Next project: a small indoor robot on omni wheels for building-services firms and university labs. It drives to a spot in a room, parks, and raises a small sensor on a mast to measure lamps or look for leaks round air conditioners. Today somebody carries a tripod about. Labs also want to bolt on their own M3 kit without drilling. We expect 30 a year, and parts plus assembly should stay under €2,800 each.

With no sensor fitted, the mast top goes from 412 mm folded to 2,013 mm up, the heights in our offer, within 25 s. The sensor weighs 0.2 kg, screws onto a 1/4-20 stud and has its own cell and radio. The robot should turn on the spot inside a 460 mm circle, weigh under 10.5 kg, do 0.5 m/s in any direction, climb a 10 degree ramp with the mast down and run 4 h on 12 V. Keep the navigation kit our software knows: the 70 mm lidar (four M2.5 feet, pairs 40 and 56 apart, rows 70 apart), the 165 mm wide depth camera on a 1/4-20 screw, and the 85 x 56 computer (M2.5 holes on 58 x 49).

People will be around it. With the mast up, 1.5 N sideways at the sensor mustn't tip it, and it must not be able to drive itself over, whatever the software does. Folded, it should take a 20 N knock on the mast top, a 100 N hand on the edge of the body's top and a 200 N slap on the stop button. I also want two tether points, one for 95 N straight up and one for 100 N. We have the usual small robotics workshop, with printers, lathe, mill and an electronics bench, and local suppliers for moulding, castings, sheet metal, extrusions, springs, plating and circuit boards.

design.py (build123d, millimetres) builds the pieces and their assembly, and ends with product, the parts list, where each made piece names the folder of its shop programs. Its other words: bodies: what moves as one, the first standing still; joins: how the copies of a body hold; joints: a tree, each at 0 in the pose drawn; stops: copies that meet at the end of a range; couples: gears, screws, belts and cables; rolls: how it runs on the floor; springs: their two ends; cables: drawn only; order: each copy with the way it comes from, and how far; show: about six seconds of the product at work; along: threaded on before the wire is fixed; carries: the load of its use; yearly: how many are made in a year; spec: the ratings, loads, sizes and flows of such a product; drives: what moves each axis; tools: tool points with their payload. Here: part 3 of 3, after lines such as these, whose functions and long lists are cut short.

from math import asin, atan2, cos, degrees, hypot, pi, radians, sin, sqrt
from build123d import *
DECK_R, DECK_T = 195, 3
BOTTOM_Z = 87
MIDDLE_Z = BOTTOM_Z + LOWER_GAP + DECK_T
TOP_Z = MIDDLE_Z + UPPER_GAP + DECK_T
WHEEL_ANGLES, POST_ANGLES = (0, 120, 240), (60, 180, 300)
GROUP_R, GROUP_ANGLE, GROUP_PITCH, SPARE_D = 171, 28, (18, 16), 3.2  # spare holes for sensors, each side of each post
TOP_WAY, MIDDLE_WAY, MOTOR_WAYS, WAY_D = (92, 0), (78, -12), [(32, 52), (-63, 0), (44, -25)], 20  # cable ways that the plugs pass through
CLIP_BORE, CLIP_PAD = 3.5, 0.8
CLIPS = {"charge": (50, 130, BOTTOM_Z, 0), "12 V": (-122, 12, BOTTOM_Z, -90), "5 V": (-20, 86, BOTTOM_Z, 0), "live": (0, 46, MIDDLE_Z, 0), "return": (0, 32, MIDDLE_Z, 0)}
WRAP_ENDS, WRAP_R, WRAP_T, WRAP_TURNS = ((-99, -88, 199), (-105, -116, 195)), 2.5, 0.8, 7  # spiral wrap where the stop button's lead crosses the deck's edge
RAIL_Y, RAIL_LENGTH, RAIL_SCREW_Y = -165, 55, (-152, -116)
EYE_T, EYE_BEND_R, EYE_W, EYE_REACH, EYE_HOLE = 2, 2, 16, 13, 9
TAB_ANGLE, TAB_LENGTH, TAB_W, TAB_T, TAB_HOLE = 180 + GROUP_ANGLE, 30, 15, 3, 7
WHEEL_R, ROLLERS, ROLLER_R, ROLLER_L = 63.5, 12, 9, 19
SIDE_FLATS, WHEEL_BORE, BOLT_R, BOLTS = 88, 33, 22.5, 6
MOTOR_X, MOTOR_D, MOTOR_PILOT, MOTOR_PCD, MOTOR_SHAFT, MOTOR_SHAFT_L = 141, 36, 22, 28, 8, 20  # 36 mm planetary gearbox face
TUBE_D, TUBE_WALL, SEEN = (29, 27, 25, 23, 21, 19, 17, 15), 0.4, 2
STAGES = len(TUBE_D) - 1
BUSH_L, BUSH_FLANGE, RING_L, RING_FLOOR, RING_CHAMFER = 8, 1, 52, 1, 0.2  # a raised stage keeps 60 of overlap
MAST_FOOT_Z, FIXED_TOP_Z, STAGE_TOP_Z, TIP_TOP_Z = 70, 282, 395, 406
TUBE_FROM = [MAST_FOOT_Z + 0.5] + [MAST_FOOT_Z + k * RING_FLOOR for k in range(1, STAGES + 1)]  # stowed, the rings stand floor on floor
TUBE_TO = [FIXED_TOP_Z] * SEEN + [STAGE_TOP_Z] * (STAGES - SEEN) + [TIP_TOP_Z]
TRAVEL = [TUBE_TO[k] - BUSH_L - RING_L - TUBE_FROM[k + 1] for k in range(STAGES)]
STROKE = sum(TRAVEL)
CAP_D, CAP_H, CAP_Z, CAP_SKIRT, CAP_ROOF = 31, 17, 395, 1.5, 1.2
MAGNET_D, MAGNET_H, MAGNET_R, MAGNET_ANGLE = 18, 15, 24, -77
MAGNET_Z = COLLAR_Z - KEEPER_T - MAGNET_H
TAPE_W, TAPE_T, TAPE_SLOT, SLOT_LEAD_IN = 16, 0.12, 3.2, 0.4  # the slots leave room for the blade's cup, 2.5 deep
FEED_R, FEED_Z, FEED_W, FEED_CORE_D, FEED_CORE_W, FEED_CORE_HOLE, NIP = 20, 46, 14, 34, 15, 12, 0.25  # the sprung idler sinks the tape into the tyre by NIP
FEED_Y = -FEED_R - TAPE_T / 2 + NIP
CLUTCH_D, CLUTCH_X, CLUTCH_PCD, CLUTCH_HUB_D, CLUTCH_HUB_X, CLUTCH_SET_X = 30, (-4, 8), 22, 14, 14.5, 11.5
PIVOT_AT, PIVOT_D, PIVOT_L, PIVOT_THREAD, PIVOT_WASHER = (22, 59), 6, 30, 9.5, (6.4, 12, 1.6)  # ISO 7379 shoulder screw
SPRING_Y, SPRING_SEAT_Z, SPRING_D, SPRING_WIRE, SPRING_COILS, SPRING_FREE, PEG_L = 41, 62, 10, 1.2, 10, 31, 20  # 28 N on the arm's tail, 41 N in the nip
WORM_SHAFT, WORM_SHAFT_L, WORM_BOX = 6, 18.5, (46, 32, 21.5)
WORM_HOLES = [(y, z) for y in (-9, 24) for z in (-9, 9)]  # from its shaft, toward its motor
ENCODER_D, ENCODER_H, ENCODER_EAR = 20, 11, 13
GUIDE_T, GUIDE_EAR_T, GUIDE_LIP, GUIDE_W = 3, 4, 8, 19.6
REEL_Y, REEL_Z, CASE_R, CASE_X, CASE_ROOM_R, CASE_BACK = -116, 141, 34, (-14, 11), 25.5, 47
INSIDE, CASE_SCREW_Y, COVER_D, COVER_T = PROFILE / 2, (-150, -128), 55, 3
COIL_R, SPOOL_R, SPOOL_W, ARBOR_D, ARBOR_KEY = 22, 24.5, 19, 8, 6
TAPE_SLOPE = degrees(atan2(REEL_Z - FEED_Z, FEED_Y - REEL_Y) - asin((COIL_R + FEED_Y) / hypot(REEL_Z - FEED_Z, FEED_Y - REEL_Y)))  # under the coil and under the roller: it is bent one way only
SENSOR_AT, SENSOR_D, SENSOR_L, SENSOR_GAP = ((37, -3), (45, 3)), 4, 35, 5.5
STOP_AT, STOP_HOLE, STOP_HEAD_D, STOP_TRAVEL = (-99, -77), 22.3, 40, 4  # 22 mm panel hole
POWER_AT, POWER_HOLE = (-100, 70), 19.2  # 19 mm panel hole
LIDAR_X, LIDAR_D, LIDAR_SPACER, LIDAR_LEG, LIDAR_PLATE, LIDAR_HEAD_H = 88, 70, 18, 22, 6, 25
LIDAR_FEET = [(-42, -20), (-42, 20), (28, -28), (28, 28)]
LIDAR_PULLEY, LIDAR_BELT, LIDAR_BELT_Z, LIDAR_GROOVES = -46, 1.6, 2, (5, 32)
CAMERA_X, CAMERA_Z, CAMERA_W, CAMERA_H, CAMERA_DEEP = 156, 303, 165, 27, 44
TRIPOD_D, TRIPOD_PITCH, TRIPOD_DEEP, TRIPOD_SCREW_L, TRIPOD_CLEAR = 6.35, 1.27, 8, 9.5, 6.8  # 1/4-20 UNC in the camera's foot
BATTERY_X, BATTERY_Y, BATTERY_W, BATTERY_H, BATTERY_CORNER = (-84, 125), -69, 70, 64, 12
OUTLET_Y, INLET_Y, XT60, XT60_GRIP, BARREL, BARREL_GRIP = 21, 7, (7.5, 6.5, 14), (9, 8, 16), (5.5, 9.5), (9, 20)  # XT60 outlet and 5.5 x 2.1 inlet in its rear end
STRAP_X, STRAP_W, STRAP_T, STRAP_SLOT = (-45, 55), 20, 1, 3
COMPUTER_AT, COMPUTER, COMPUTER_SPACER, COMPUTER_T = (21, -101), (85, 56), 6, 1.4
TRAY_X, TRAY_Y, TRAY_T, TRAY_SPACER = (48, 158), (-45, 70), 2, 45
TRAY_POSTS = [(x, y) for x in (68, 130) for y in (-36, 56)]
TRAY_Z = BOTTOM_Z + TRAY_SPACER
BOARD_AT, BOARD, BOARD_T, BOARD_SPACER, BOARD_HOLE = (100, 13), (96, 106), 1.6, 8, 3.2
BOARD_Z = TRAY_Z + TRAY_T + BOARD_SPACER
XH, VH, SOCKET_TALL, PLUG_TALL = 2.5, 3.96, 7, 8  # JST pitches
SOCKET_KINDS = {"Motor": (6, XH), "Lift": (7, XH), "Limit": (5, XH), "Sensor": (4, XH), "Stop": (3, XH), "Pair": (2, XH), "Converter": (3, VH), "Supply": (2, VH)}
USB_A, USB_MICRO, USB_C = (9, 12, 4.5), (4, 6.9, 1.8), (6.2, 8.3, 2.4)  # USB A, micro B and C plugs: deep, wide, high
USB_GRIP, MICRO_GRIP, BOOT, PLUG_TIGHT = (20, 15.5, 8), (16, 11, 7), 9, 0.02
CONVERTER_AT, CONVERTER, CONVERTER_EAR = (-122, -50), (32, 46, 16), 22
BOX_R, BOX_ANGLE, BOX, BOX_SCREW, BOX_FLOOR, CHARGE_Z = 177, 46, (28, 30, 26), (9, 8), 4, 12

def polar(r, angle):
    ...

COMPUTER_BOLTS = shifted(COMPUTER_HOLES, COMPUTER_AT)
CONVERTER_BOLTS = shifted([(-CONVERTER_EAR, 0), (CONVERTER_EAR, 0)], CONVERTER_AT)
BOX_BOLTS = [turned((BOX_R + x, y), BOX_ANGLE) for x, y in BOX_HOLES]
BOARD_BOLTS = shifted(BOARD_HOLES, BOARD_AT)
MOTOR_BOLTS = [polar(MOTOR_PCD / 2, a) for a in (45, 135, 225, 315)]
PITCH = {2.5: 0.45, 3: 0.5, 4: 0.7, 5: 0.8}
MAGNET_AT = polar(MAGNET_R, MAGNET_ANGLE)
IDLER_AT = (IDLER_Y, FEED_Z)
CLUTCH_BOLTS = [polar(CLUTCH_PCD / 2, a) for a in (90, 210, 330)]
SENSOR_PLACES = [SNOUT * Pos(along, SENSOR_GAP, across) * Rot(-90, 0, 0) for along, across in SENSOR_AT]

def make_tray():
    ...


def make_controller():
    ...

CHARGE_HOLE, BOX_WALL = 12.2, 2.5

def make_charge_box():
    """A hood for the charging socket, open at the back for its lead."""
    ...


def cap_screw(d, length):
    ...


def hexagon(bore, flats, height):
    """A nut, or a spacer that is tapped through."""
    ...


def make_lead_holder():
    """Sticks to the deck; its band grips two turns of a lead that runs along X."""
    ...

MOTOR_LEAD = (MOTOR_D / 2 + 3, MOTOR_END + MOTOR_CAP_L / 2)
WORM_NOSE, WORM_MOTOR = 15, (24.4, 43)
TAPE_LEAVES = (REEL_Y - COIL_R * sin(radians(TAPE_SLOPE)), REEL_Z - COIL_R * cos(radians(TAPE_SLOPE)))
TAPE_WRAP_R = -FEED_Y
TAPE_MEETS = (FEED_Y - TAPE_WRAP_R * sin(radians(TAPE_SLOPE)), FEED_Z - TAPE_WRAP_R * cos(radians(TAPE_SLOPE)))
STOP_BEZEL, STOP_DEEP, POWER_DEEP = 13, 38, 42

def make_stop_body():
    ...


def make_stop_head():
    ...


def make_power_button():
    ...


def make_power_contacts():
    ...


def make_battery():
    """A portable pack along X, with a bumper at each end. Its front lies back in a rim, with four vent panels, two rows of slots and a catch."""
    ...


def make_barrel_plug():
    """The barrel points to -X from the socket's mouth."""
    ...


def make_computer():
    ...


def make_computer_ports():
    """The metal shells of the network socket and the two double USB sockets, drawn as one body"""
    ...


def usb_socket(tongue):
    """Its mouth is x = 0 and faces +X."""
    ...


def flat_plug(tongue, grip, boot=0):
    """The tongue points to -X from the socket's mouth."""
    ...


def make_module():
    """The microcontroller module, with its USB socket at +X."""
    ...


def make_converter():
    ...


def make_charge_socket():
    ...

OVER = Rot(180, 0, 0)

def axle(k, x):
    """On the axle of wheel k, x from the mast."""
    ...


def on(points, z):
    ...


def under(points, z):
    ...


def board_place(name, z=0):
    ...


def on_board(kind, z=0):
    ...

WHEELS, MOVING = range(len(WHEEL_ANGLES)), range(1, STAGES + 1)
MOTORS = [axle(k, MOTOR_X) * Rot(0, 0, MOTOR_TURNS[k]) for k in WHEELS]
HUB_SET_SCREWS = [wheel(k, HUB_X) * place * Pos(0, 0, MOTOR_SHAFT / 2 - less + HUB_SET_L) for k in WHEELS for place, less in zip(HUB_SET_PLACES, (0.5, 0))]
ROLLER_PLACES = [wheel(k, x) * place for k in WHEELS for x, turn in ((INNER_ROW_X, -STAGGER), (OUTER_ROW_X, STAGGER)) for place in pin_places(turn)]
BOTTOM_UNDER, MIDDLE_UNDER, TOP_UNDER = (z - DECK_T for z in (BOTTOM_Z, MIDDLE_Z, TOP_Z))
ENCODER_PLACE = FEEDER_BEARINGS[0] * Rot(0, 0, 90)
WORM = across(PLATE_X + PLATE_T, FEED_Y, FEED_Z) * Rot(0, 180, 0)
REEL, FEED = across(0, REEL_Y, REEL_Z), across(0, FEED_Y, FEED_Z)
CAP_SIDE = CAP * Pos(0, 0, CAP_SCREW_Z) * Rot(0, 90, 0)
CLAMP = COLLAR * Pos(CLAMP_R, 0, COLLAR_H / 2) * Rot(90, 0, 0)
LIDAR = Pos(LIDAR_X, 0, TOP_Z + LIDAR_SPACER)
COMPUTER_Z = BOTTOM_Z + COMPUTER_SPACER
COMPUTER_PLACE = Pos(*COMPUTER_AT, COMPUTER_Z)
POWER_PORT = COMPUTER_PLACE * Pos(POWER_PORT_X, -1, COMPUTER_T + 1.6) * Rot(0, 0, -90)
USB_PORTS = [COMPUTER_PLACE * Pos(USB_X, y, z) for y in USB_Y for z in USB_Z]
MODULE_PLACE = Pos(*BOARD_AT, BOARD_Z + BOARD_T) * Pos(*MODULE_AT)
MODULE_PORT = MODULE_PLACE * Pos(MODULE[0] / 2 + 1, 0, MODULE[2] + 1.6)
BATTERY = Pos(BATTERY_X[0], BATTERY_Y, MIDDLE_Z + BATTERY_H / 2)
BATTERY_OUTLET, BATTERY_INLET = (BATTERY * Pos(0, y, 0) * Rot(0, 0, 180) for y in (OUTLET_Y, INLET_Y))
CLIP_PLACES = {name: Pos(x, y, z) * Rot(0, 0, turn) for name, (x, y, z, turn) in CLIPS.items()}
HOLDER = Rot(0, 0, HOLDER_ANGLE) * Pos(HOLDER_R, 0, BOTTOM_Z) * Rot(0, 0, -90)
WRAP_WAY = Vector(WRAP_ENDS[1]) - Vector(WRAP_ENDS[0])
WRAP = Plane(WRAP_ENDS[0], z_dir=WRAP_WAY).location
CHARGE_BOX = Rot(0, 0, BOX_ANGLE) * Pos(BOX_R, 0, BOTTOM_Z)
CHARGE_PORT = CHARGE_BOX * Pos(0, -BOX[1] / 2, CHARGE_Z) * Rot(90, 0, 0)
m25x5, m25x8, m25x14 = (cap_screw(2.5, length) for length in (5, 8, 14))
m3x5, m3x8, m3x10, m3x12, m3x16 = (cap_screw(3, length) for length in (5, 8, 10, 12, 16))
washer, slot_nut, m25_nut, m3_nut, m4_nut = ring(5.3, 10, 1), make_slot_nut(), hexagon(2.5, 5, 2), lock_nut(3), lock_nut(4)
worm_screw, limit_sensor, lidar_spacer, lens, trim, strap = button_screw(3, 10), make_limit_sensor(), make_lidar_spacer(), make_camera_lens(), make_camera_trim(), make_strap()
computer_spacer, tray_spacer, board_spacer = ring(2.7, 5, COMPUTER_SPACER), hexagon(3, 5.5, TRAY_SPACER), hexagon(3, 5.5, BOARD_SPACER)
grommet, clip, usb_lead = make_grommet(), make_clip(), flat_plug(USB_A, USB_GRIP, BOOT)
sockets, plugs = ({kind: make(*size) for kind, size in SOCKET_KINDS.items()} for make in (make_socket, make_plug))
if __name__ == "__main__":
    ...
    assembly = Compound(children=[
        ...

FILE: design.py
        Pos(CAMERA_X, 0, TOP_UNDER) * OVER * cap_screw(TRIPOD_D, TRIPOD_SCREW_L),  # Camera screw-1
        Pos(*STOP_AT, TOP_Z) * make_stop_body(),  # Stop button-1
        Pos(*STOP_AT, TOP_Z) * make_stop_head(),  # Stop button head-1
        Pos(*STOP_AT, TOP_UNDER) * OVER * hexagon(22, 25, 3),  # Stop button nut-1
        Pos(*POWER_AT, TOP_Z) * make_power_button(),  # Power button-1
        Pos(*POWER_AT, TOP_Z) * make_power_contacts(),  # Power button contacts-1
        Pos(*POWER_AT, TOP_UNDER) * OVER * hexagon(19, 22, 3),  # Power button nut-1
        BATTERY * make_battery(),  # Battery-1
        BATTERY_OUTLET * flat_plug(XT60, XT60_GRIP),  # Battery plug-1
        BATTERY_INLET * make_barrel_plug(),  # Charge plug-1
        *[Pos(x, BATTERY_Y, MIDDLE_Z) * strap for x in STRAP_X],  # Strap
        COMPUTER_PLACE * make_computer(),  # Computer-1
        COMPUTER_PLACE * make_computer_ports(),  # Computer ports-1
        POWER_PORT * usb_socket(USB_C),  # Computer inlet-1
        *[place * computer_spacer for place in on(COMPUTER_BOLTS, BOTTOM_Z)],  # Computer spacer
        *[place * m25x14 for place in on(COMPUTER_BOLTS, COMPUTER_Z + COMPUTER_T)],  # Computer screw
        *[place * m25_nut for place in under(COMPUTER_BOLTS, BOTTOM_UNDER)],  # Computer nut
        USB_PORTS[0] * flat_plug(USB_A, (18, 14, 6)),  # Radio stick-1
        USB_PORTS[1] * usb_lead,  # Blue plug-1
        *[place * usb_lead for place in USB_PORTS[2:]],  # Black plug
        MODULE_PORT * flat_plug(USB_MICRO, MICRO_GRIP, BOOT),  # Blue micro plug-1
        POWER_PORT * flat_plug(USB_C, (12, 12, 6), 5),  # Inlet plug-1
        Pos(*CONVERTER_AT, BOTTOM_Z) * make_converter(),  # Converter-1
        *[place * m3x10 for place in on(CONVERTER_BOLTS, BOTTOM_Z + 2)],  # Converter screw
        *[place * m3_nut for place in under(CONVERTER_BOLTS + BOX_BOLTS, BOTTOM_UNDER)],  # Deck nut
        *[place * tray_spacer for place in on(TRAY_POSTS, BOTTOM_Z)],  # Tray spacer
        *[place * m3x8 for place in under(TRAY_POSTS, BOTTOM_UNDER) + on(TRAY_POSTS, TRAY_Z + TRAY_T)],  # Tray screw
        Pos(0, 0, TRAY_Z) * make_tray(),  # Tray-1
        *[place * board_spacer for place in on(BOARD_BOLTS, TRAY_Z + TRAY_T)],  # Board spacer
        *[place * m3x5 for place in under(BOARD_BOLTS, TRAY_Z) + on(BOARD_BOLTS, BOARD_Z + BOARD_T)],  # Board screw
        Pos(*BOARD_AT, BOARD_Z) * make_controller(),  # Controller-1
        MODULE_PLACE * make_module(),  # Processor module-1
        *[place * sockets["Motor"] for place in on_board("Motor")],  # Motor socket
        *[place * sockets["Lift"] for place in on_board("Lift")],  # Lift socket
        *[place * sockets["Limit"] for place in on_board("Limit")],  # Limit socket
        *[place * sockets["Sensor"] for place in on_board("Sensor")],  # Sensor socket
        *[place * sockets["Stop"] for place in on_board("Stop")],  # Stop socket
        *[place * sockets["Pair"] for place in on_board("Pair")],  # Pair socket
        *[place * sockets["Converter"] for place in on_board("Converter")],  # Converter socket
        *[place * sockets["Supply"] for place in on_board("Supply")],  # Supply socket
        *[place * plugs["Motor"] for place in on_board("Motor", 2)],  # Motor plug
        *[place * plugs["Lift"] for place in on_board("Lift", 2)],  # Lift plug
        *[place * plugs["Limit"] for place in on_board("Limit", 2)],  # Limit plug
        *[place * plugs["Sensor"] for place in on_board("Sensor", 2)],  # Sensor plug
        *[place * plugs["Stop"] for place in on_board("Stop", 2)],  # Stop plug
        *[place * plugs["Pair"] for place in on_board("Pair", 2)],  # Pair plug
        *[place * plugs["Converter"] for place in on_board("Converter", 2)],  # Converter plug
        *[place * plugs["Supply"] for place in on_board("Supply", 2)],  # Supply plug
        CHARGE_BOX * make_charge_box(),  # Charge box-1
        CHARGE_PORT * make_charge_socket(),  # Charge socket-1
        CHARGE_PORT * Pos(0, 0, -BOX_WALL) * OVER * hexagon(12, 14, 2.5),  # Charge socket nut-1
        *[place * m3x12 for place in on(BOX_BOLTS, BOTTOM_Z + BOX_FLOOR)],  # Box screw
        *[place * grommet for place in on(MOTOR_WAYS, BOTTOM_UNDER) + [Pos(*MIDDLE_WAY, MIDDLE_UNDER), Pos(*TOP_WAY, TOP_UNDER)]],  # Grommet
        *[place * clip for place in CLIP_PLACES.values()],  # Cable clip
        HOLDER * make_lead_holder(),  # Lead holder-1
    ])

# ---------------------------------------------------------------- product
def some(name, first, last=None):
    """The copies name-first to name-last."""
    return [f"{name}-{k}" for k in range(first, (last or first) + 1)]


def nth(name, k, each):
    """The k-th set of copies, where each set has so many."""
    return some(name, k * each + 1, (k + 1) * each)


def made(name, material, finish, **more):
    return {name: {"folder": name.lower().replace(" ", "_"), "material": material, "finish": finish, **more}}


def unit(name, material, finish, grams, threads=None):
    return {"bought": name, "material": material, "finish": finish, "grams": grams, **({"threads": threads} if threads else {})}


def thread(d, start, end, male=False, pitch=None):
    return {"male": male, "d": d, "pitch": pitch or PITCH[d], "from": list(start), "to": list(end)}


def spot(place, x=0, y=0, z=0):
    return [round(v, 3) for v in (place * Pos(x, y, z)).position]

def heading(place, x=0, y=0, z=1):
    return [round(v, 6) for v in (place * Pos(x, y, z)).position - place.position]


def put(copies, way=(0, 0, 1), travel=30):
    return {"put": [copies] if isinstance(copies, str) else copies, "from": list(way), "travel": travel}


def start(copy):
    return {"put": [copy]}


def group(name, *steps):
    return {"group": name, "steps": list(steps)}


ABOVE, BELOW, AHEAD, BEHIND, LEFT, RIGHT = (0, 0, 1), (0, 0, -1), (1, 0, 0), (-1, 0, 0), (0, 1, 0), (0, -1, 0)
SHEET, BAR, EXTRUSION, STAINLESS, BRASS, NYLON = "aluminium 5052-H32", "aluminium 6061-T6", "aluminium 6063-T6", "stainless steel 304", "brass C360", "PA12"
SPRING_STRIP, BLACK = "stainless spring steel 301", "#1c1b1a plastic"
TUBES, BUSHES, RINGS = ([f"{name} {d}" for d in TUBE_D] for name in ("Tube", "Guide bush", "Stop ring"))
KEYS = [None, *some("Short key", 1, SEEN), *some("Long key", 1, STAGES - SEEN)]
OMNI = "double-row omni wheel 127 mm, 24 rubber rollers, bore 33, six holes on a 45 circle, 20 kg"
WHEEL_MOTOR = "planetary gear motor 36 mm, 12 V 17 W, 51:1, 90 rpm, 1.1 N m, output on two ball bearings for 150 N radial, with Hall encoder"
LIFT_MOTOR = "worm gear motor 46 x 32, 12 V 8 W, 150:1, 40 rpm, 0.75 N m, self-locking, output on ball bearings for 80 N radial, with Hall encoder"
CLUTCH, IDLER_BEARING = "friction slip clutch 30 mm, bore 6, set to 0.4 N m", "flanged ball bearing F684ZZ, 4 x 9 x 4"
CARTRIDGE = "tape cartridge with return spring, cupped steel blade 16 x 0.12 x 2500"
SCANNER, DEPTH_CAMERA, COMPUTER_NAME = "360 degree lidar RPLIDAR A1 with its motor, 5 V 2.5 W, USB", "depth camera Astra, 5 V 2.4 W, USB", "single-board computer 85 x 56, 5 V 6 W"
STOP, POWER, HOLD = "emergency stop button 22 mm, twist release, 2 NC 5 A", "latching push button 19 mm, 12 V 15 A", "holding electromagnet 18 x 15, 12 V 2 W"
ENCODER, CHARGE = "incremental encoder 20 mm, with collet clip for a 4 mm shaft, 3.3 V, 400 counts", "panel socket GX12, 2 poles, 5 A"

PIECES = {
    **made("Bottom deck", SHEET, "aluminium"), **made("Middle deck", SHEET, "aluminium"), **made("Top deck", SHEET, "aluminium"), **made("Tray", SHEET, "aluminium"),
    **made("Lower post", EXTRUSION, "aluminium"), **made("Upper post", EXTRUSION, "aluminium"), **made("Rail", EXTRUSION, "aluminium"),
    **made("Eye bracket", STAINLESS, "stainless steel"), **made("Eye tab", STAINLESS, "stainless steel"),
    **made("Motor bracket", BAR, "aluminium"), **made("Hub", BAR, "aluminium"), **made("Motor plate", BAR, "aluminium"), **made("Idler arm", BAR, "aluminium"),
    **made("Feed core", BAR, "aluminium"), **made("Feed tyre", "rubber NBR", "black rubber"), **made("Idler", "stainless steel 303", "stainless steel"), **made("Nip spring", "spring steel", "zinc steel"),
    **made("Tape guide", NYLON, BLACK), **made("Guide shoe", NYLON, BLACK), **made("Reel case", NYLON, "#2e2c2b plastic"), **made("Reel cover", NYLON, "#d98a2b plastic"),
    **made("Cap", NYLON, BLACK), **made("Collar", NYLON, BLACK), **made("Keeper", "steel DC01", "blackened steel"),
    **made("Mast foot", NYLON, BLACK), **made("Mast socket", NYLON, BLACK), **made("Charge box", NYLON, BLACK), **made("Controller", "FR4", "#15171a plastic"),
    **{k: v for name in TUBES for k, v in made(name, EXTRUSION, "#85838a anodised aluminium").items()},
    **{k: v for name in [*BUSHES[:-1], RINGS[-1], "Ring button", "Tip plug"] for k, v in made(name, BRASS, "brass").items()},
    **{k: v for name in RINGS[1:-1] for k, v in made(name, "acetal (POM)", "white plastic").items()},
    **made("Short key", SPRING_STRIP, "stainless steel"), **made("Long key", SPRING_STRIP, "stainless steel"), **made("Drag leaf", "phosphor bronze", "bronze", flexible=True),
    **{name: {"bought": size, "finish": "stainless steel"} for size, names in {
        "ISO4762 M5x14": ["Tab screw"], "ISO4762 M5x12": ["Post screw", "Eye screw"], "ISO4762 M5x10": ["Case screw"], "ISO4762 M5x8": ["Rail screw"], "ISO7089 M5": ["Post washer", "Eye washer", "Feeder washer"],
        "ISO4762 M4x40": ["Wheel screw"], "ISO4762 M4x14": ["Socket screw"], "ISO4762 M4x10": ["Bracket screw"], "ISO10642 M4x10": ["Sunk screw"],
        "ISO4762 M3x20": ["Spring peg"], "ISO4762 M3x16": ["Collar screw"], "ISO4762 M3x12": ["Box screw"],
        "ISO4762 M3x10": ["Motor screw", "Magnet screw", "Converter screw", "Guide screw", "Shoe screw", "Feeder screw"], "ISO4762 M3x8": ["Arbor screw", "Tray screw", "Feed screw"],
        "ISO4762 M3x6": ["Cap screw"], "ISO4762 M3x5": ["Board screw"], "ISO4762 M2.5x5": ["Encoder screw"], "ISO4762 M2.5x8": ["Lidar screw"], "ISO4762 M2.5x14": ["Computer screw"],
        "ISO7380 M3x10": ["Lift motor screw"], "ISO7380 M3x5": ["Tongue screw"], "ISO4026 M4x10": ["Hub set screw"], "ISO4026 M3x4": ["Feed set screw", "Idler set screw"],
        "ISO7040 M5": ["Tab nut"], "ISO10511 M4": ["Foot nut", "Socket nut"], "ISO10511 M3": ["Deck nut", "Collar nut", "Peg nut"], "ISO4032 M2.5": ["Computer nut"], "ISO2338 4x35": ["Idler pin"]}.items() for name in names},
    "Pivot washer": {"bought": "NYLON M6", "finish": "white plastic"}, "Cap insert": {"bought": "INSERT M3x4", "finish": "brass"},
    "Pivot screw": unit("shoulder screw ISO 7379, 6 x 30, M5", "steel", "blackened steel", 10, [thread(5, (0, 0, 0), (0, 0, -PIVOT_THREAD), True)]),
    "Feeder bearing inner": unit(IDLER_BEARING, "steel", "steel", 0.4), "Feeder bearing outer": unit(IDLER_BEARING, "steel", "steel", 0.8),
    "Wheel centre": unit(OMNI, "PA6", BLACK, 115), "Wheel cheek": unit(OMNI, "PA6", BLACK, 28), "Side plate": unit(OMNI, "stainless steel", "stainless steel", 51),
    "Roller": unit(OMNI, "rubber", "black rubber", 4.8), "Roller sleeve": unit(OMNI, "brass", "brass", 3.4), "Roller pin": unit(OMNI, "stainless steel", "stainless steel", 1.4),
    "Clutch hub": unit(CLUTCH, "steel", "steel", 10, [thread(3, (0, -WORM_SHAFT / 2, CLUTCH_SET_X), (0, -CLUTCH_HUB_D / 2, CLUTCH_SET_X))]),
    "Clutch drum": unit(CLUTCH, "steel", "zinc steel", 40, [thread(3, (x, y, CLUTCH_X[0]), (x, y, CLUTCH_X[0] + 6)) for x, y in CLUTCH_BOLTS]),
    "Foot screw": {"bought": "ISO4762 M4x14", "finish": "blackened steel"},
    "Camera screw": unit("socket cap screw 1/4-20 x 3/8", "stainless steel", "stainless steel", 5, [thread(TRIPOD_D, (0, 0, 0), (0, 0, -TRIPOD_SCREW_L), True, TRIPOD_PITCH)]),
    "Slot nut": unit("T-slot nut M5 for slot 6", "steel", "zinc steel", 2, [thread(5, (0, 0, -0.5), (0, 0, -4.9))]),
    "Wheel spacer": unit("spacer 4.2 x 7 x 4", "stainless steel", "stainless steel", 0.8),
    "Computer spacer": unit("spacer 2.7 x 5 x 6", "PA6", "white plastic", 0.1),
    "Tray spacer": unit("hexagon spacer M3 x 45", "brass", "nickel", 7, [thread(3, (0, 0, 0), (0, 0, TRAY_SPACER))]),
    "Board spacer": unit("hexagon spacer M3 x 8", "brass", "brass", 1.3, [thread(3, (0, 0, 0), (0, 0, BOARD_SPACER))]),
    "Lidar spacer": unit("hexagon spacer M2.5 x 18, male and female", "brass", "brass", 2.5, [thread(2.5, (0, 0, 0), (0, 0, 8)), thread(2.5, (0, 0, LIDAR_SPACER), (0, 0, LIDAR_SPACER + 5), True)]),
    "Wheel motor": unit(WHEEL_MOTOR, "steel", "zinc steel", 390, [thread(3, (x, y, 0), (x, y, -7)) for x, y in MOTOR_BOLTS]),
    "Wheel motor shaft": unit(WHEEL_MOTOR, "steel", "steel", 13),
    "Lift motor": unit(LIFT_MOTOR, "steel", "zinc steel", 165, [thread(3, (x, y, 0), (x, y, -6)) for x, y in WORM_HOLES]),
    "Lift motor shaft": unit(LIFT_MOTOR, "steel", "steel", 7),
    "Length encoder": unit(ENCODER, "PC", BLACK, 5), "Length encoder hub": unit(ENCODER, "acetal", "white plastic", 0.4),
    "Reel arbor": unit(CARTRIDGE, "steel", "steel", 7, [thread(3, (0, 0, -INSIDE - 1.4), (0, 0, CASE_X[1]))]),
    "Reel spool": unit(CARTRIDGE, "acetal", "#e0c020 plastic", 62),
    "Tape run": {**unit(CARTRIDGE, "spring steel", "#e0c020 paint", 3.2), "flexible": True},
    "Tape tongue": {**unit(CARTRIDGE, "spring steel", "#e0c020 paint", 3.1), "flexible": True},
    "Home sensor": unit("reflective optical sensor 4 x 35, plain barrel, range 10 mm, 12 V, NPN, dark-on", "stainless steel", "stainless steel", 3),
    "Stripe sensor": unit("reflective optical sensor 4 x 35, plain barrel, range 10 mm, 12 V, NPN, light-on", "stainless steel", "stainless steel", 3),
    "Magnet": unit(HOLD, "steel", "chrome", 17, [thread(3, (0, 0, 0), (0, 0, 6))]), "Magnet coil": unit(HOLD, "copper", BLACK, 5),
    "Lidar base": unit(SCANNER, "ABS", BLACK, 70, [thread(2.5, (x, y, 0), (x, y, 7)) for x, y in LIDAR_FEET]),
    "Lidar motor": unit(SCANNER, "steel", "zinc steel", 30), "Lidar head": unit(SCANNER, "ABS", "#262422 plastic", 68),
    "Lidar pulley": unit(SCANNER, "ABS", BLACK, 1), "Lidar belt": unit(SCANNER, "rubber", "black rubber", 0.7),
    "Camera": unit(DEPTH_CAMERA, "ABS", "#2b2826 plastic", 240), "Camera lens": unit(DEPTH_CAMERA, "glass", "#6b6866 plastic", 0.5), "Camera trim": unit(DEPTH_CAMERA, "ABS", "aluminium", 0.2),
    "Camera foot": unit(DEPTH_CAMERA, "ABS", BLACK, 60, [thread(TRIPOD_D, (0, 0, 0), (0, 0, TRIPOD_DEEP), pitch=TRIPOD_PITCH)]),
    "Stop button": unit(STOP, "stainless steel", "chrome", 48, [thread(22, (0, 0, 0), (0, 0, -16), True, 1)]), "Stop button head": unit(STOP, "PC", "#e8323a plastic", 12),
    "Stop button nut": unit("panel nut M22 x 1", "brass", "nickel", 4, [thread(22, (0, 0, 0), (0, 0, 3), pitch=1)]),
    "Power button": unit(POWER, "stainless steel", "chrome", 16, [thread(19, (0, 0, 0), (0, 0, -14), True, 1)]), "Power button contacts": unit(POWER, "PBT", "#9a3f1c plastic", 9),
    "Power button nut": unit("panel nut M19 x 1", "brass", "nickel", 3, [thread(19, (0, 0, 0), (0, 0, 3), pitch=1)]),
    "Battery": unit("portable lithium battery pack 12 V 150 Wh, 10 A, with protection circuit, thermistor and fan", "ABS", "#232120 plastic", 1300),
    "Battery plug": unit("XT60 plug, 30 A", "PA6", BLACK, 4), "Charge plug": unit("barrel plug 5.5 x 2.1, 5 A", "PVC", BLACK, 4),
    "Strap": {**unit("hook-and-loop strap 20 x 300", "fabric", "black fabric", 4), "flexible": True},
    "Computer": unit(COMPUTER_NAME, "FR4", "#14301f plastic", 28), "Computer ports": unit(COMPUTER_NAME, "steel", "nickel", 16), "Computer inlet": unit(COMPUTER_NAME, "steel", "nickel", 0.3),
    "Radio stick": unit("USB radio stick 2.4 GHz", "ABS", "white plastic", 4),
    "Blue plug": unit("USB A plug, moulded on its lead", "PVC", "#3446a0 plastic", 6), "Black plug": unit("USB A plug, moulded on its lead", "PVC", BLACK, 6),
    "Blue micro plug": unit("micro USB plug, moulded on its lead", "PVC", "#3446a0 plastic", 3), "Inlet plug": unit("short USB-C plug, 5 A, moulded on its lead", "PVC", BLACK, 3),
    "Converter": unit("DC-DC converter 12 V to 5.1 V 5 A, current-limited and short-circuit proof, potted", "aluminium", "aluminium", 42),
    "Processor module": unit("Raspberry Pi Pico microcontroller module", "FR4", "#1d5a34 plastic", 3),
    **{f"{kind} {half}": unit(f"JST {'XH' if pitch == XH else 'VH'} {ways}-way {3 if pitch == XH else 10} A {word}", "PA6", "white plastic", 0.6)
       for kind, (ways, pitch) in SOCKET_KINDS.items() for half, word in (("socket", "header"), ("plug", "plug"))},
    "Charge socket": unit(CHARGE, "brass", "nickel", 7, [thread(12, (0, 0, 0), (0, 0, -11), True, 1)]),
    "Charge socket nut": unit("panel nut M12 x 1", "brass", "nickel", 1.5, [thread(12, (0, 0, 0), (0, 0, 2.5), pitch=1)]),
    "Grommet": unit("grommet for a 20 mm hole", "rubber", "black rubber", 1.2), "Cable clip": unit("self-adhesive clip for leads of 3 to 3.5 mm", "PA6", BLACK, 0.2),
    "Lead holder": unit("self-adhesive lead holder 19 x 19 with band", "PA6", "white plastic", 0.8),
}

PER_WHEEL = 2 * ROLLERS
ALL_ROLLERS = range(len(ROLLER_PLACES))
SOCKETS = [(kind, k + 1) for kind in SOCKET_KINDS for k in range(len(on_board(kind)))]
STAGE_EXTRAS = {SEEN: ["Collar-1", "Collar screw-1", "Collar nut-1", "Keeper-1"], STAGES: ["Tape tongue-1", "Tongue screw-1", "Tip plug-1", "Cap-1", "Cap insert-1", "Cap screw-1"]}
STAGE = ["frame"] + [f"stage {k}" for k in range(1, STAGES)] + ["mast tip"]
SLIDE = [None] + [f"lift {k}" for k in range(1, STAGES + 1)]

BODIES = {
    "frame": ["Bottom deck-1"],
    **{f"wheel {k + 1}": [c for name, each in (("Wheel motor shaft", 1), ("Hub", 1), ("Hub set screw", 2), ("Side plate", 2), ("Wheel cheek", 2), ("Wheel centre", 1),
                                               ("Roller pin", PER_WHEEL), ("Wheel spacer", BOLTS), ("Wheel screw", BOLTS)) for c in nth(name, k, each)] for k in WHEELS},
    **{f"roller {n + 1}": [f"Roller-{n + 1}", f"Roller sleeve-{n + 1}"] for n in ALL_ROLLERS},
    "feed roller": ["Feed core-1", "Feed tyre-1", *some("Feed screw", 1, 3), "Clutch drum-1", "Clutch hub-1", "Feed set screw-1", "Lift motor shaft-1"],
    "idler arm": ["Idler arm-1", *some("Feeder bearing outer", 1, 2), "Length encoder-1", *some("Encoder screw", 1, 2)],
    "idler": ["Idler-1", "Idler pin-1", "Idler set screw-1", "Length encoder hub-1", *some("Feeder bearing inner", 1, 2)],
    "reel": ["Reel spool-1"],
    **{STAGE[k]: [f"{TUBES[k]}-1", f"{RINGS[k]}-1", KEYS[k], *nth("Ring button", k - 1, 2), *nth("Drag leaf", k - 1, 2), *[f"{BUSHES[k]}-1"] * (k < STAGES), *STAGE_EXTRAS.get(k, [])] for k in MOVING},
    "lidar head": ["Lidar head-1"],
    "lidar pulley": ["Lidar pulley-1"],
    "stop head": ["Stop button head-1"],
}

JOINS = [
    *[[outer, "Idler arm-1", "press"] for outer in some("Feeder bearing outer", 1, 2)],
    ["Feed tyre-1", "Feed core-1", "overmould"], ["Length encoder hub-1", "Idler pin-1", "clamp"],
    # Bushes, keys, plug and socket are bonded to the single tubes and cured before these are nested
    *[[f"{BUSHES[k]}-1", f"{TUBES[k]}-1", "glue"] for k in range(STAGES)], *[[KEYS[k], f"{TUBES[k]}-1", "glue"] for k in MOVING],
    [f"{TUBES[0]}-1", "Mast socket-1", "glue"], ["Tip plug-1", f"{TUBES[-1]}-1", "glue"], ["Collar-1", f"{TUBES[SEEN]}-1", "clamp"], ["Keeper-1", "Collar-1", "glue"],
    ["Cap insert-1", "Cap-1", "press"], ["Lead holder-1", "Bottom deck-1", "glue"],
    *[[sensor, "Reel case-1", "glue"] for sensor in ("Home sensor-1", "Stripe sensor-1")],
    *[[strap, held, "tie"] for strap in some("Strap", 1, 2) for held in ("Battery-1", "Middle deck-1")],  # closed by hook and loop
    *[[f"Cable clip-{k}", "Bottom deck-1" if z == BOTTOM_Z else "Middle deck-1", "glue"] for k, (_, _, z, _) in enumerate(CLIPS.values(), 1)],
    ["Processor module-1", "Controller-1", "solder"], ["Computer ports-1", "Computer-1", "solder"], ["Computer inlet-1", "Computer-1", "solder"],
    *[join for kind, k in SOCKETS for join in ([f"{kind} socket-{k}", "Controller-1", "solder"], [f"{kind} plug-{k}", f"{kind} socket-{k}", "press"])],
    *[[plug, "Computer ports-1", "press"] for plug in ("Radio stick-1", "Blue plug-1", "Black plug-1", "Black plug-2")],
    ["Inlet plug-1", "Computer inlet-1", "press"], ["Blue micro plug-1", "Processor module-1", "press"], ["Battery plug-1", "Battery-1", "press"], ["Charge plug-1", "Battery-1", "press"],
]

FEED_PER_DEGREE = TAPE_WRAP_R * pi / 180
FEED_TURN = STROKE / FEED_PER_DEGREE
PEG_TIP = (SPRING_Y + 3 / 2 - PIVOT_AT[0], BOTTOM_Z - PEG_L - PIVOT_AT[1])  # from the pivot
NIP_OPENS = round(degrees(atan2(PEG_TIP[1], PEG_TIP[0]) - asin((SPRING_SEAT_Z - PIVOT_AT[1]) / hypot(*PEG_TIP))), 1)
JOINTS = [
    *[{"name": f"wheel {k + 1}", "type": "hinge", "on": "frame", "moves": f"wheel {k + 1}", "at": spot(axle(k, MOTOR_X)), "axis": heading(axle(k, 0))} for k in WHEELS],
    *[{"name": f"roller {n + 1}", "type": "hinge", "on": f"wheel {n // PER_WHEEL + 1}", "moves": f"roller {n + 1}", "at": spot(place), "axis": heading(place)} for n, place in enumerate(ROLLER_PLACES)],
    {"name": "mast feed", "type": "hinge", "on": "frame", "moves": "feed roller", "at": spot(FEED), "axis": AHEAD, "range": [0, FEED_TURN]},
    {"name": "nip", "type": "hinge", "on": "frame", "moves": "idler arm", "at": [0, *PIVOT_AT], "axis": AHEAD, "range": [0, NIP_OPENS]},
    {"name": "idler", "type": "hinge", "on": "idler arm", "moves": "idler", "at": [0, *IDLER_AT], "axis": AHEAD},
    {"name": "reel", "type": "hinge", "on": "frame", "moves": "reel", "at": spot(REEL), "axis": AHEAD},
    *[{"name": SLIDE[k], "type": "slide", "on": STAGE[k - 1], "moves": STAGE[k], "at": [0, 0, TUBE_TO[k - 1]], "axis": ABOVE, "range": [0, TRAVEL[k - 1]],
       "holds_by": [f"Drag leaf-{2 * k}", f"{TUBES[k - 1]}-1"]} for k in MOVING],
    {"name": "scan", "type": "hinge", "on": "frame", "moves": "lidar head", "at": spot(LIDAR, z=LIDAR_LEG + LIDAR_PLATE), "axis": ABOVE},
    {"name": "scan pulley", "type": "hinge", "on": "frame", "moves": "lidar pulley", "at": spot(LIDAR, LIDAR_PULLEY, 0, LIDAR_LEG), "axis": ABOVE},
    {"name": "stop button", "type": "slide", "on": "frame", "moves": "stop head", "at": [*STOP_AT, TOP_Z], "axis": BELOW, "range": [0, STOP_TRAVEL], "holds_by": ["Stop button head-1", "Stop button-1"]},
]

STOPS = [
    {"joint": SLIDE[1], "at": 0, "between": [f"{RINGS[1]}-1", "Tape guide-1"]},
    *[{"joint": SLIDE[k], "at": 0, "between": [f"{RINGS[k]}-1", f"{RINGS[k - 1]}-1"]} for k in MOVING[1:]],
    *[{"joint": SLIDE[k], "at": TRAVEL[k - 1], "between": [f"{RINGS[k]}-1", f"{BUSHES[k - 1]}-1"]} for k in MOVING],
    {"joint": "nip", "at": 0, "between": ["Idler-1", "Feed tyre-1"]}, {"joint": "nip", "at": NIP_OPENS, "between": ["Idler arm-1", "Spring peg-1"]},
    {"joint": "stop button", "at": STOP_TRAVEL, "between": ["Stop button head-1", "Stop button-1"]},
]

# The tape moves the tip, and the stages follow in turn by their stop rings. Each joint drags with 2.5 N and the stages under the tip weigh 1.8 N together, so none falls.
COUPLES = [
    *[{"follows": SLIDE[k], "drive": "mast feed", "ratio": TRAVEL[k - 1] / FEED_TURN, "cable": True} for k in MOVING],
    {"follows": "idler", "drive": "mast feed", "friction": True, "between": ["Idler-1", "Feed tyre-1"]},  # the tape runs between them and turns the idler
    {"follows": "reel", "drive": "mast feed", "ratio": TAPE_WRAP_R / COIL_R, "cable": True},  # the coil shrinks by 1.5 as it pays out, and a spring rewinds it
    {"follows": "scan pulley", "drive": "scan", "between": ["Lidar pulley-1", "Lidar head-1"], "belt": "Lidar belt-1"},
]

DRIVES = [
    *[{"joint": f"wheel {k + 1}", "by": [f"Wheel motor-{k + 1}", f"Wheel motor shaft-{k + 1}"], "rated": 1.1, "peak": 1.1, "speed": 540} for k in WHEELS],  # the bridges' current limit holds the peak down
    # 83 mm/s at the tape, which carries 7 to 11 N. The clutch slips when it pushes with 18 N, and between two ring floors it buckles at 30 N
    {"joint": "mast feed", "by": ["Lift motor-1", "Lift motor shaft-1"], "rated": 0.4, "peak": 0.4, "speed": 240},
    {"joint": "scan", "by": ["Lidar motor-1", "Lidar pulley-1"], "rated": 0.005, "peak": 0.015, "speed": 1980},
]


def wheel_steps(k):
    """Bracket under the deck, gearmotor up into it, then hub and wheel. Each comes off again with a hexagon key."""
    out, n = heading(axle(k, 0)), k + 1
    omni = [c for name, each in (("Wheel centre", 1), ("Wheel cheek", 2), ("Side plate", 2), ("Roller", PER_WHEEL), ("Roller sleeve", PER_WHEEL), ("Roller pin", PER_WHEEL)) for c in nth(name, k, each)]
    return [
        put(f"Motor bracket-{n}", BELOW), put(nth("Bracket screw", k, 2) + nth("Sunk screw", k, 2)),
        {"put": [f"Wheel motor-{n}", f"Wheel motor shaft-{n}"], "path": [heading(axle(k, 0), z=-2.3), [0, 0, -42]]}, put(nth("Motor screw", k, 4), out),
        put(f"Hub-{n}", out), *[put(f"Hub set screw-{s + 1}", heading(HUB_SET_SCREWS[s])) for s in (2 * k, 2 * k + 1)],
        put(omni, out), put(nth("Wheel spacer", k, BOLTS), out), put(nth("Wheel screw", k, BOLTS), out, 50),
    ]


def feeder_bearing(k):
    return [f"Feeder bearing outer-{k}", f"Feeder bearing inner-{k}"]


def bonded_tube(k):
    """One tube with all that is bonded to it."""
    mouth = put(f"{BUSHES[k]}-1") if k < STAGES else put("Tip plug-1")
    return group(TUBES[k].lower(), start(f"{TUBES[k]}-1"), mouth, put(KEYS[k], LEFT) if k else put("Mast socket-1", BELOW, 50))


def ring_steps(k):
    buttons = nth("Ring button", k - 1, 2)
    return [put(f"{RINGS[k]}-1", BELOW, 60), put(buttons[0], AHEAD, 5), put(buttons[1], BEHIND, 5), put(nth("Drag leaf", k - 1, 2), LEFT, 5)]


# The mast is nested dry, from the tip outward: each tube slides over the others from above, and shuts in their buttons and leaves
MAST_STEPS = [start(f"@{TUBES[-1].lower()}"), *ring_steps(STAGES)]
for inner in reversed(range(STAGES)):
    MAST_STEPS += [put(f"@{TUBES[inner].lower()}", ABOVE, 345), *(ring_steps(inner) if inner else [])]

ORDER = [
    start("Bottom deck-1"), put(some("Grommet", 1, 3)), put([*some("Cable clip", 1, 3), "Lead holder-1"]), put("Spring peg-1"), put("Peg nut-1", BELOW),
    put(some("Computer spacer", 1, 4)), put(["Computer-1", "Computer ports-1", "Computer inlet-1"]), put(some("Computer screw", 1, 4)), put(some("Computer nut", 1, 4), BELOW),
    *[bonded_tube(k) for k in range(STAGES + 1)], group("mast", *MAST_STEPS), put("@mast"), put(some("Socket screw", 1, 2)), put(some("Socket nut", 1, 2), BELOW),
    group("feed wheel", start("Feed core-1"), put("Feed tyre-1", AHEAD)),  # the tyre comes from the mould on its core
    group("idler arm", start("Idler arm-1"), put(feeder_bearing(1), BEHIND), put(feeder_bearing(2), AHEAD), put("Idler-1", BELOW), put("Idler pin-1", BEHIND, 40), put("Idler set screw-1", BELOW),
          put(["Length encoder-1", "Length encoder hub-1"], BEHIND), put(some("Encoder screw", 1, 2), BEHIND)),
    group("feeder", start("Motor plate-1"), put(["Lift motor-1", "Lift motor shaft-1"], AHEAD), put(some("Lift motor screw", 1, 4), BEHIND),
          put(["Clutch hub-1", "Clutch drum-1"], BEHIND), put("Feed set screw-1", BELOW), put("@feed wheel", BEHIND), put(some("Feed screw", 1, 3), BEHIND),
          put("Guide shoe-1", BELOW), put(some("Shoe screw", 1, 2), BELOW), put("Pivot washer-1", BEHIND), put("@idler arm", LEFT), put("Pivot washer-2", BEHIND), put("Pivot screw-1", BEHIND, 45),
          put("Tape guide-1"), put(some("Guide screw", 1, 2), BEHIND)),
    put("Nip spring-1", BELOW), put("@feeder", BELOW, 40), put(some("Feeder screw", 1, 3)),
    *[step for k in WHEELS for step in wheel_steps(k)],
    group("reel", start("Reel case-1"), put(["Reel arbor-1", "Reel spool-1"], AHEAD), put("Arbor screw-1", BEHIND), put("Reel cover-1", AHEAD), put("Arbor screw-2", AHEAD),
          put(["Home sensor-1", "Stripe sensor-1"], heading(REEL * SENSOR_PLACES[0]))),
    group("reel rail", start("Rail-1"), *[put([f"Slot nut-{k}" for k in nuts], LEFT, RAIL_LENGTH) for nuts in ((1, 3), (2, 4))],
          put("@reel"), put(some("Feeder washer", 1, 2), BEHIND), put(some("Case screw", 1, 2), BEHIND),
          put("Eye bracket-1", RIGHT), put("Eye washer-1", RIGHT), put("Eye screw-1", RIGHT)),
    put("@reel rail", ABOVE, 40), put(some("Rail screw", 1, 2), BELOW),
    # The tongue is left out of the snout when the reel is shut. With the nip held open it is pushed round the shoe and through the keyed stack of ring floors, until it shows in the tip's window
    {"put": ["Tape run-1"], "in_place": "threaded"}, {"put": ["Tape tongue-1"], "in_place": "threaded"}, put("Tongue screw-1", LEFT),
    put("Eye tab-1", BELOW), put("Tab screw-1"), put("Tab nut-1", BELOW),
    put("Converter-1"), put(some("Converter screw", 1, 2)), put(some("Deck nut", 1, 2), BELOW),
    put(some("Tray spacer", 1, 4)), put(some("Tray screw", 1, 4), BELOW),
    group("tray", start("Tray-1"), put(some("Board spacer", 1, 5)), put(some("Board screw", 1, 5), BELOW)), put("@tray"), put(some("Tray screw", 5, 8)),
    group("controller", start("Controller-1"), put("Processor module-1"), put([f"{kind} socket-{k}" for kind, k in SOCKETS])), put("@controller"), put(some("Board screw", 6, 10)),
    group("charge box", start("Charge box-1"), put("Charge socket-1", heading(CHARGE_PORT)), {"put": ["Charge socket nut-1"], "path": [heading(CHARGE_PORT, z=-9), [0, 0, -30]]}),
    put("@charge box"), put(some("Box screw", 1, 2), ABOVE, 40), put(some("Deck nut", 3, 4), BELOW),
    put(["Radio stick-1", "Blue plug-1", "Black plug-1", "Black plug-2", "Blue micro plug-1"], AHEAD, 12), put("Inlet plug-1", RIGHT, 10), put([f"{kind} plug-{k}" for kind, k in SOCKETS], ABOVE, 12),
    put(some("Lower post", 1, 3)), put(some("Post washer", 1, 3), BELOW), put(some("Post screw", 1, 3), BELOW),
    group("middle deck", start("Middle deck-1"), put("Grommet-4"), put(some("Cable clip", 4, 5)), put(some("Upper post", 1, 3)), put(some("Post washer", 7, 9), BELOW), put(some("Post screw", 7, 9), BELOW),
          put("Battery-1"), {"put": some("Strap", 1, 2), "in_place": "tied"}, put(["Battery plug-1", "Charge plug-1"], BEHIND, 15)),
    put("@middle deck", ABOVE, 240), put(some("Post washer", 4, 6)), put(some("Post screw", 4, 6)),
    group("lidar", {"put": ["Lidar base-1", "Lidar motor-1", "Lidar head-1", "Lidar pulley-1", "Lidar belt-1"]}, put(some("Lidar spacer", 1, 4), BELOW)),
    group("top deck", start("Top deck-1"), put("Grommet-5"), put(["Stop button-1", "Stop button head-1"], ABOVE, 50), put("Stop button nut-1", BELOW, 45),
          put(["Power button-1", "Power button contacts-1"], ABOVE, 50), put("Power button nut-1", BELOW, 50),
          put(["Camera-1", "Camera foot-1", *some("Camera lens", 1, 3), *some("Camera trim", 1, 2)]), put("Camera screw-1", BELOW),
          group("mast foot", start("Mast foot-1"), put(["Magnet-1", "Magnet coil-1"]), put("Magnet screw-1", BELOW)), put("@mast foot"), put(some("Foot screw", 1, 2)), put(some("Foot nut", 1, 2), BELOW),
          put("@lidar"), put(some("Lidar screw", 1, 4), BELOW)),
    put("@top deck", ABOVE, 190), put(some("Post washer", 10, 12)), put(some("Post screw", 10, 12)),
    group("collar", start("Collar-1"), put("Keeper-1", BELOW), put("Collar screw-1", heading(CLAMP)), put("Collar nut-1", heading(CLAMP, z=-1))),
    put("@collar", ABOVE, 120), group("cap", start("Cap-1"), put("Cap insert-1", heading(CAP_SIDE))), put("@cap"), put("Cap screw-1", heading(CAP_SIDE)),
]


def at(x, y, z, way=None, body="frame"):
    return [body, [x, y, z], *([list(way)] if way else [])]


def lead(d, colour, *points):
    return {"d": d, "finish": f"{colour} rubber", "through": [p if isinstance(p, list) else at(*p) for p in points]}


def plug_top(name, way=ABOVE, aside=0):
    return at(*spot(board_place(name, 2 + PLUG_TALL), x=aside), way)


def to_wheel_motor(k):
    cap = MOTORS[k] * Pos(MOTOR_LEAD[0], 0, MOTOR_LEAD[1])
    return at(*spot(cap), heading(cap, -1, 0, 0))


def through(way, z, dx, dy):
    """Down through a deck's grommet, so far from its middle."""
    return [at(way[0] + dx, way[1] + dy, z + 2, BELOW), at(way[0] + dx, way[1] + dy, z - DECK_T - 2, BELOW)]


def plug_tail(port, grip, way, boot=BOOT):
    return at(*spot(port, x=grip[0] + boot), way)


def clipped(name):
    return at(*spot(CLIP_PLACES[name], z=CLIP_PAD + CLIP_BORE / 2), heading(CLIP_PLACES[name], 1, 0, 0))


def held(turn):
    return at(*spot(HOLDER, z=CLIP_PAD + (turn + 0.5) * CLIP_BORE), heading(HOLDER, 1, 0, 0))


def spiral(turns):
    pitch, place = WRAP_WAY.length / WRAP_TURNS, WRAP * Rot(0, 0, 360 * turns)
    return at(*spot(place, WRAP_R, 0, pitch * turns), heading(place, 0, *polar(1, degrees(atan2(pitch, 2 * pi * WRAP_R)))))


def converter_end(aside, way):
    return at(CONVERTER_AT[0] + aside, CONVERTER_AT[1] + CONVERTER[1] / 2, BOTTOM_Z + 4.5, way)


def to_limit_sensor(k):
    place = REEL * SENSOR_PLACES[k]
    return at(*spot(place, z=SENSOR_L), heading(place, z=-1))


DARK, BLUE, WHITE = "black", "#3446a0", "#f2f0ea"

# Rails
#   12 V, 10 A: battery, power button, "battery" socket, 10 A fuse. It feeds the relays and two fused branches.
#   12 V motor rail, 10 A: behind two relays in series. Each coil's current runs through its own contact of the stop button and a transistor of the processor's.
#     The first relay charges the rail through 100 ohms before the second closes. The processor reads the rail at each step, and doesn't start with a welded contact.
#   12 V, 0.75 A resettable fuse: stop button, relay coils, magnet, limit sensors and the controller's own regulator.
#   12 V, 4 A fuse: "converter" socket.
#   5.1 V, 5 A: converter, white lead (2 x 0.5 mm2, drops 0.15 V), USB-C plug, computer (1.2 A); lidar (0.5 A) and camera (0.5 A) hang on the computer's USB ports.
#   5 V, 0.5 A and 3.3 V, 0.1 A: on the controller, for the processor module, the interlock's gates and the five encoders.
# Loads and inputs
#   Wheel motors 1 to 3 (1.4 A, and limited to that): bridges U1 to U3, six-core leads with their encoders.
#   Lift motor (0.7 A, limited to 1.4 A): bridge U4, six-core lead. Its worm holds the mast, so there is no brake; its encoder against the idler's shows a slip.
#   With every bridge at its limit the pack gives 7.0 A.
#   Length encoder, which also stops the lift at the top: "length" socket.
#   Home sensor, on when it sees the black home mark, and stripe sensor, on when it sees the gap in the black stripe: "limits" socket.
#   Drive interlock: the wheels run only while both of these sensors are on, as they are with the mast stowed. With the mast out, or either lead broken, gates U6 to U8
#     hold bridges U1 to U3 braked, whatever the processor asks. The lift stays free, so that the mast can come down
#   Magnet (0.17 A): transistor Q2, "magnet" socket.
#   Stop button: "stop" socket, three cores. Computer to controller: blue USB lead. Charging socket: its own lead to the battery.
#   No lead runs up the mast: the sensor on its stud brings its own cell, and reports to the radio stick.
CABLES = [
    {"d": TAPE_T, "finish": "#e0c020 paint", "through": [at(0, *TAPE_LEAVES, body="reel"), at(0, *TAPE_MEETS, (0, *polar(1, -TAPE_SLOPE))), at(0, FEED_Y, FEED_Z - TAPE_WRAP_R, LEFT),
                                                         at(0, 0, FEED_Z, body="feed roller"), at(0, 0, MAST_FOOT_Z - GUIDE_T, ABOVE), *[at(0, 0, TUBE_FROM[k] - RING_FLOOR, ABOVE, STAGE[k]) for k in MOVING]]},
    lead(3.5, DARK, plug_top("wheel 1"), (44.5, 50, 166, BEHIND), at(*MOTOR_WAYS[0], 150, BELOW), *through(MOTOR_WAYS[0], BOTTOM_Z, 0, 0), to_wheel_motor(0)),
    lead(3.5, DARK, plug_top("wheel 2"), (38, 8, 170), (5, 26, 170, BEHIND), (-44, 18, 154), *through(MOTOR_WAYS[1], BOTTOM_Z, -2, 4), (-63, 22, 65), to_wheel_motor(1)),
    lead(3.5, DARK, plug_top("wheel 3"), (38, -26, 168), (5, -28, 166, BEHIND), (-44, -20, 152), *through(MOTOR_WAYS[1], BOTTOM_Z, -2, -4), (-63, -22, 65), to_wheel_motor(2)),
    lead(3.5, DARK, plug_top("lift"), (43, 24, 165), (32, 10, 152), (38, -16, 122), *through(MOTOR_WAYS[2], BOTTOM_Z, 0, 0), (56, -46, 60), (62, -74, 48),
         (*spot(WORM, WORM_BOX[0] - WORM_NOSE + WORM_MOTOR[1] - 6, 0, -0.2 - WORM_MOTOR[0]), BEHIND)),
    lead(2.5, DARK, plug_top("length"), (62, 68, 170, BEHIND), (10, 56, 162), (-40, 18, 138), *through(MOTOR_WAYS[1], BOTTOM_Z, 4, 0), (-50, 1, 54),
         at(*spot(ENCODER_PLACE, y=6, z=ENCODER_H), AHEAD, "idler arm")),
    lead(2.2, DARK, plug_top("limits", aside=-2), (80, 45, 178), (45, 12, 182), (18, -26, 178), (0, -48, 160), to_limit_sensor(0)),
    lead(2.2, DARK, plug_top("limits", aside=2), (84, 43, 176), (48, 9, 179), (24, -22, 175), (7, -42, 153), to_limit_sensor(1)),
    *[lead(1.1, colour, (MAGNET_AT[0] + MAGNET_D / 2, MAGNET_AT[1], MAGNET_Z + 3 + dz, AHEAD), (30, -14, 277 + dz), (54, 9, 275 + dz), (76, 6, 281 + dz), *through(TOP_WAY, TOP_Z, -5, 2 + dz),
           *through(MIDDLE_WAY, MIDDLE_Z, -4, 5 + dz), (92, 25, 172 + dz), plug_top("magnet", BELOW, 2 * dz)) for colour, dz in ((DARK, 0.6), ("#2f4a2a", -0.6))],
    lead(4, "#4a4644", (*STOP_AT, TOP_Z - STOP_DEEP, BELOW), *[at(*end, heading(WRAP)) for end in WRAP_ENDS], (-104, -129, 179, BELOW), (-100, -106, 160), (-72, -58, 160), (-28, -66, 176), (0, -70, 181), (40, -58, 180), (72, -42, 176), plug_top("stop", BELOW)),
    lead(WRAP_T, DARK, *[spiral(k / 6) for k in range(6 * WRAP_TURNS + 1)]),
    lead(3, "#8a1c22", (*spot(BATTERY_OUTLET, XT60_GRIP[0], 0, 3.6), BEHIND), (-110, -28, 232), (-110, 8, 243), (-104, 42, 218), (POWER_AT[0] - 3, POWER_AT[1], TOP_Z - POWER_DEEP, ABOVE)),
    lead(3, "#8a1c22", (POWER_AT[0] + 3, POWER_AT[1], TOP_Z - POWER_DEEP, BELOW), (-72, 60, 203), clipped("live"), (38, 30, 200), (58, 6, 210), *through(MIDDLE_WAY, MIDDLE_Z, -5, -1), (96, -18, 172), (118, -30, 170), plug_top("battery", BELOW, -2)),
    lead(3, DARK, (*spot(BATTERY_OUTLET, XT60_GRIP[0], 0, -3.6), BEHIND), (-108, -28, 225), (-104, 10, 239), (-70, 30, 216), clipped("return"), (34, 20, 198), (58, -5, 209), *through(MIDDLE_WAY, MIDDLE_Z, -2, -5), (98, -20, 168), (121, -27, 173), plug_top("battery", BELOW, 2)),
    lead(3, DARK, (*spot(BATTERY_INLET, BARREL_GRIP[1]), BEHIND), (-126, -40, 228), (-130, 2, 240), (-113, 20, 266), (-96, 22, 273), (-91, 24, 257), (-114, 30, 241), (-124, 54, 222), (-102, 102, 208), (-80, 131, 186, BELOW), (-45, 128, 145),
         (5, 128, 102), clipped("charge"), (82, 136, 95), (*spot(CHARGE_PORT, z=-BOX[1] - 2), heading(CHARGE_PORT)), (*spot(CHARGE_PORT, z=-11), heading(CHARGE_PORT))),
    lead(3, DARK, plug_top("converter"), (130, 6, 174), (112, 40, 180), (70, 84, 172), (0, 108, 135), (-70, 92, 100), (-112, 50, 92), clipped("12 V"), converter_end(-6, RIGHT)),

    lead(3.5, WHITE, converter_end(6, LEFT), (-102, 30, 89.5), (-62, 72, 89.5), clipped("5 V"), (40, 84, 89.5), (80, 68, 89.5), (92, 30, 89.5), (104, 6, 92), (126, -1, 96), (143, -22, 95), (144, -52, 90.5), (138, -76, 90), (124, -103, 89.5), (102, -124, 89.5), (78, -137, 89.5),
         held(0), (39, -146, 92), (36, -131, 98), (49, -121, 102), (70, -117, 101), (85, -125, 99), (78, -139, 96), held(1), (40, -151, 96), (31, -139, 96), plug_tail(POWER_PORT, (12,), LEFT, 5)),
    lead(4, BLUE, plug_tail(USB_PORTS[1], USB_GRIP, AHEAD), (157, -66, 109), (161, -54, 124), (156, -40, 138), (156, -18, 137.5), (172, -6, 138), (190, 6, 143), plug_tail(MODULE_PORT, MICRO_GRIP, BEHIND)),
    lead(3, DARK, (LIDAR_X - 12, 8, TOP_Z + LIDAR_SPACER + LIDAR_LEG - 5, BELOW), *through(TOP_WAY, TOP_Z, 0, 5), *through(MIDDLE_WAY, MIDDLE_Z, 2, 5), (102, -24, 177), (128, -52, 160), (148, -54, 124), plug_tail(USB_PORTS[3], USB_GRIP, BEHIND)),
    lead(3.5, DARK, (CAMERA_X - CAMERA_DEEP / 2, 0, CAMERA_Z - 4, BEHIND), (108, -1, 295), *through(TOP_WAY, TOP_Z, 3, -3), *through(MIDDLE_WAY, MIDDLE_Z, 4, -2), (102, -34, 174), (130, -59, 156), (152, -59, 118), plug_tail(USB_PORTS[2], USB_GRIP, BEHIND)),
]

RUN = 400


def drive_to(y):
    """Along y, wheel 1 rolls the whole way; the other two stand at 60 degrees to it, turn half as far and slip the rest on their rollers."""
    return {"roll": y, **{f"wheel {k + 1}": -degrees(y * cos(radians(WHEEL_ANGLES[k])) / WHEEL_R) for k in WHEELS[1:]}}


product = {
    "name": "Omni-wheel inspection robot with telescopic mast",
    "yearly": 30,
    "pieces": PIECES,
    "bodies": BODIES,
    "joins": JOINS,
    "joints": JOINTS,
    "stops": STOPS,
    "couples": COUPLES,
    "drives": DRIVES,
    "springs": [{"copy": "Nip spring-1", "from": at(0, SPRING_Y, SPRING_SEAT_Z, body="idler arm"), "to": at(0, SPRING_Y, BOTTOM_UNDER)}],
    "tools": [{"on": "Tip plug-1", "at": [0, 0, TIP_TOP_Z], "payload_kg": 0.2}],
    "rolls": {"along": LEFT, "wheels": [["wheel 1", *nth("Roller", 0, PER_WHEEL)]]},
    "cables": CABLES,
    "order": ORDER,
    "show": [
        {"move": {**drive_to(RUN), "scan": 720}, "seconds": 1.5},
        {"move": {"mast feed": FEED_TURN, "scan": 1800}, "seconds": 2.2},
        {"move": {"scan": 2160}, "seconds": 0.6},
        {"move": {"mast feed": 0, "scan": 2880}, "seconds": 1.5},
        {"move": {**drive_to(0), "scan": 3600}, "seconds": 1.2},
    ],
    "carries": [{"on": ["Tip plug-1"], "newtons": 2}],
    "spec": {"grams": 9500, "size": [2 * DECK_R, 2 * DECK_R, CAP_Z + CAP_H], "volts": 12, "run_hours": 4,
             "mates": [["Tip plug-1", "1/4-20"]],
             "loads": [{"on": "Stop button head-1", "newtons": 200}, {"on": "Top deck-1", "newtons": 100, "at": [*polar(DECK_R - 10, 240), TOP_Z]},
                       {"on": "Eye tab-1", "newtons": 100, "at": [*polar(GROUP_R + TAB_LENGTH, TAB_ANGLE), BOTTOM_UNDER]},
                       {"on": "Eye bracket-1", "newtons": 95, "way": ABOVE, "at": [0, RAIL_Y - EYE_REACH, BOTTOM_Z]},
                       {"on": "Cap-1", "newtons": 20, "way": AHEAD, "at": [0, 0, CAP_Z + CAP_H]},  # a knock on the stowed mast
                       # The side load allowed at the raised tip, the weakest way, with the wheels braked; about twice this overturns the robot
                       {"on": "Tip plug-1", "newtons": 1.5, "way": [*polar(1, POST_ANGLES[-1]), 0], "at": [0, 0, TIP_TOP_Z + STROKE]}]},
}
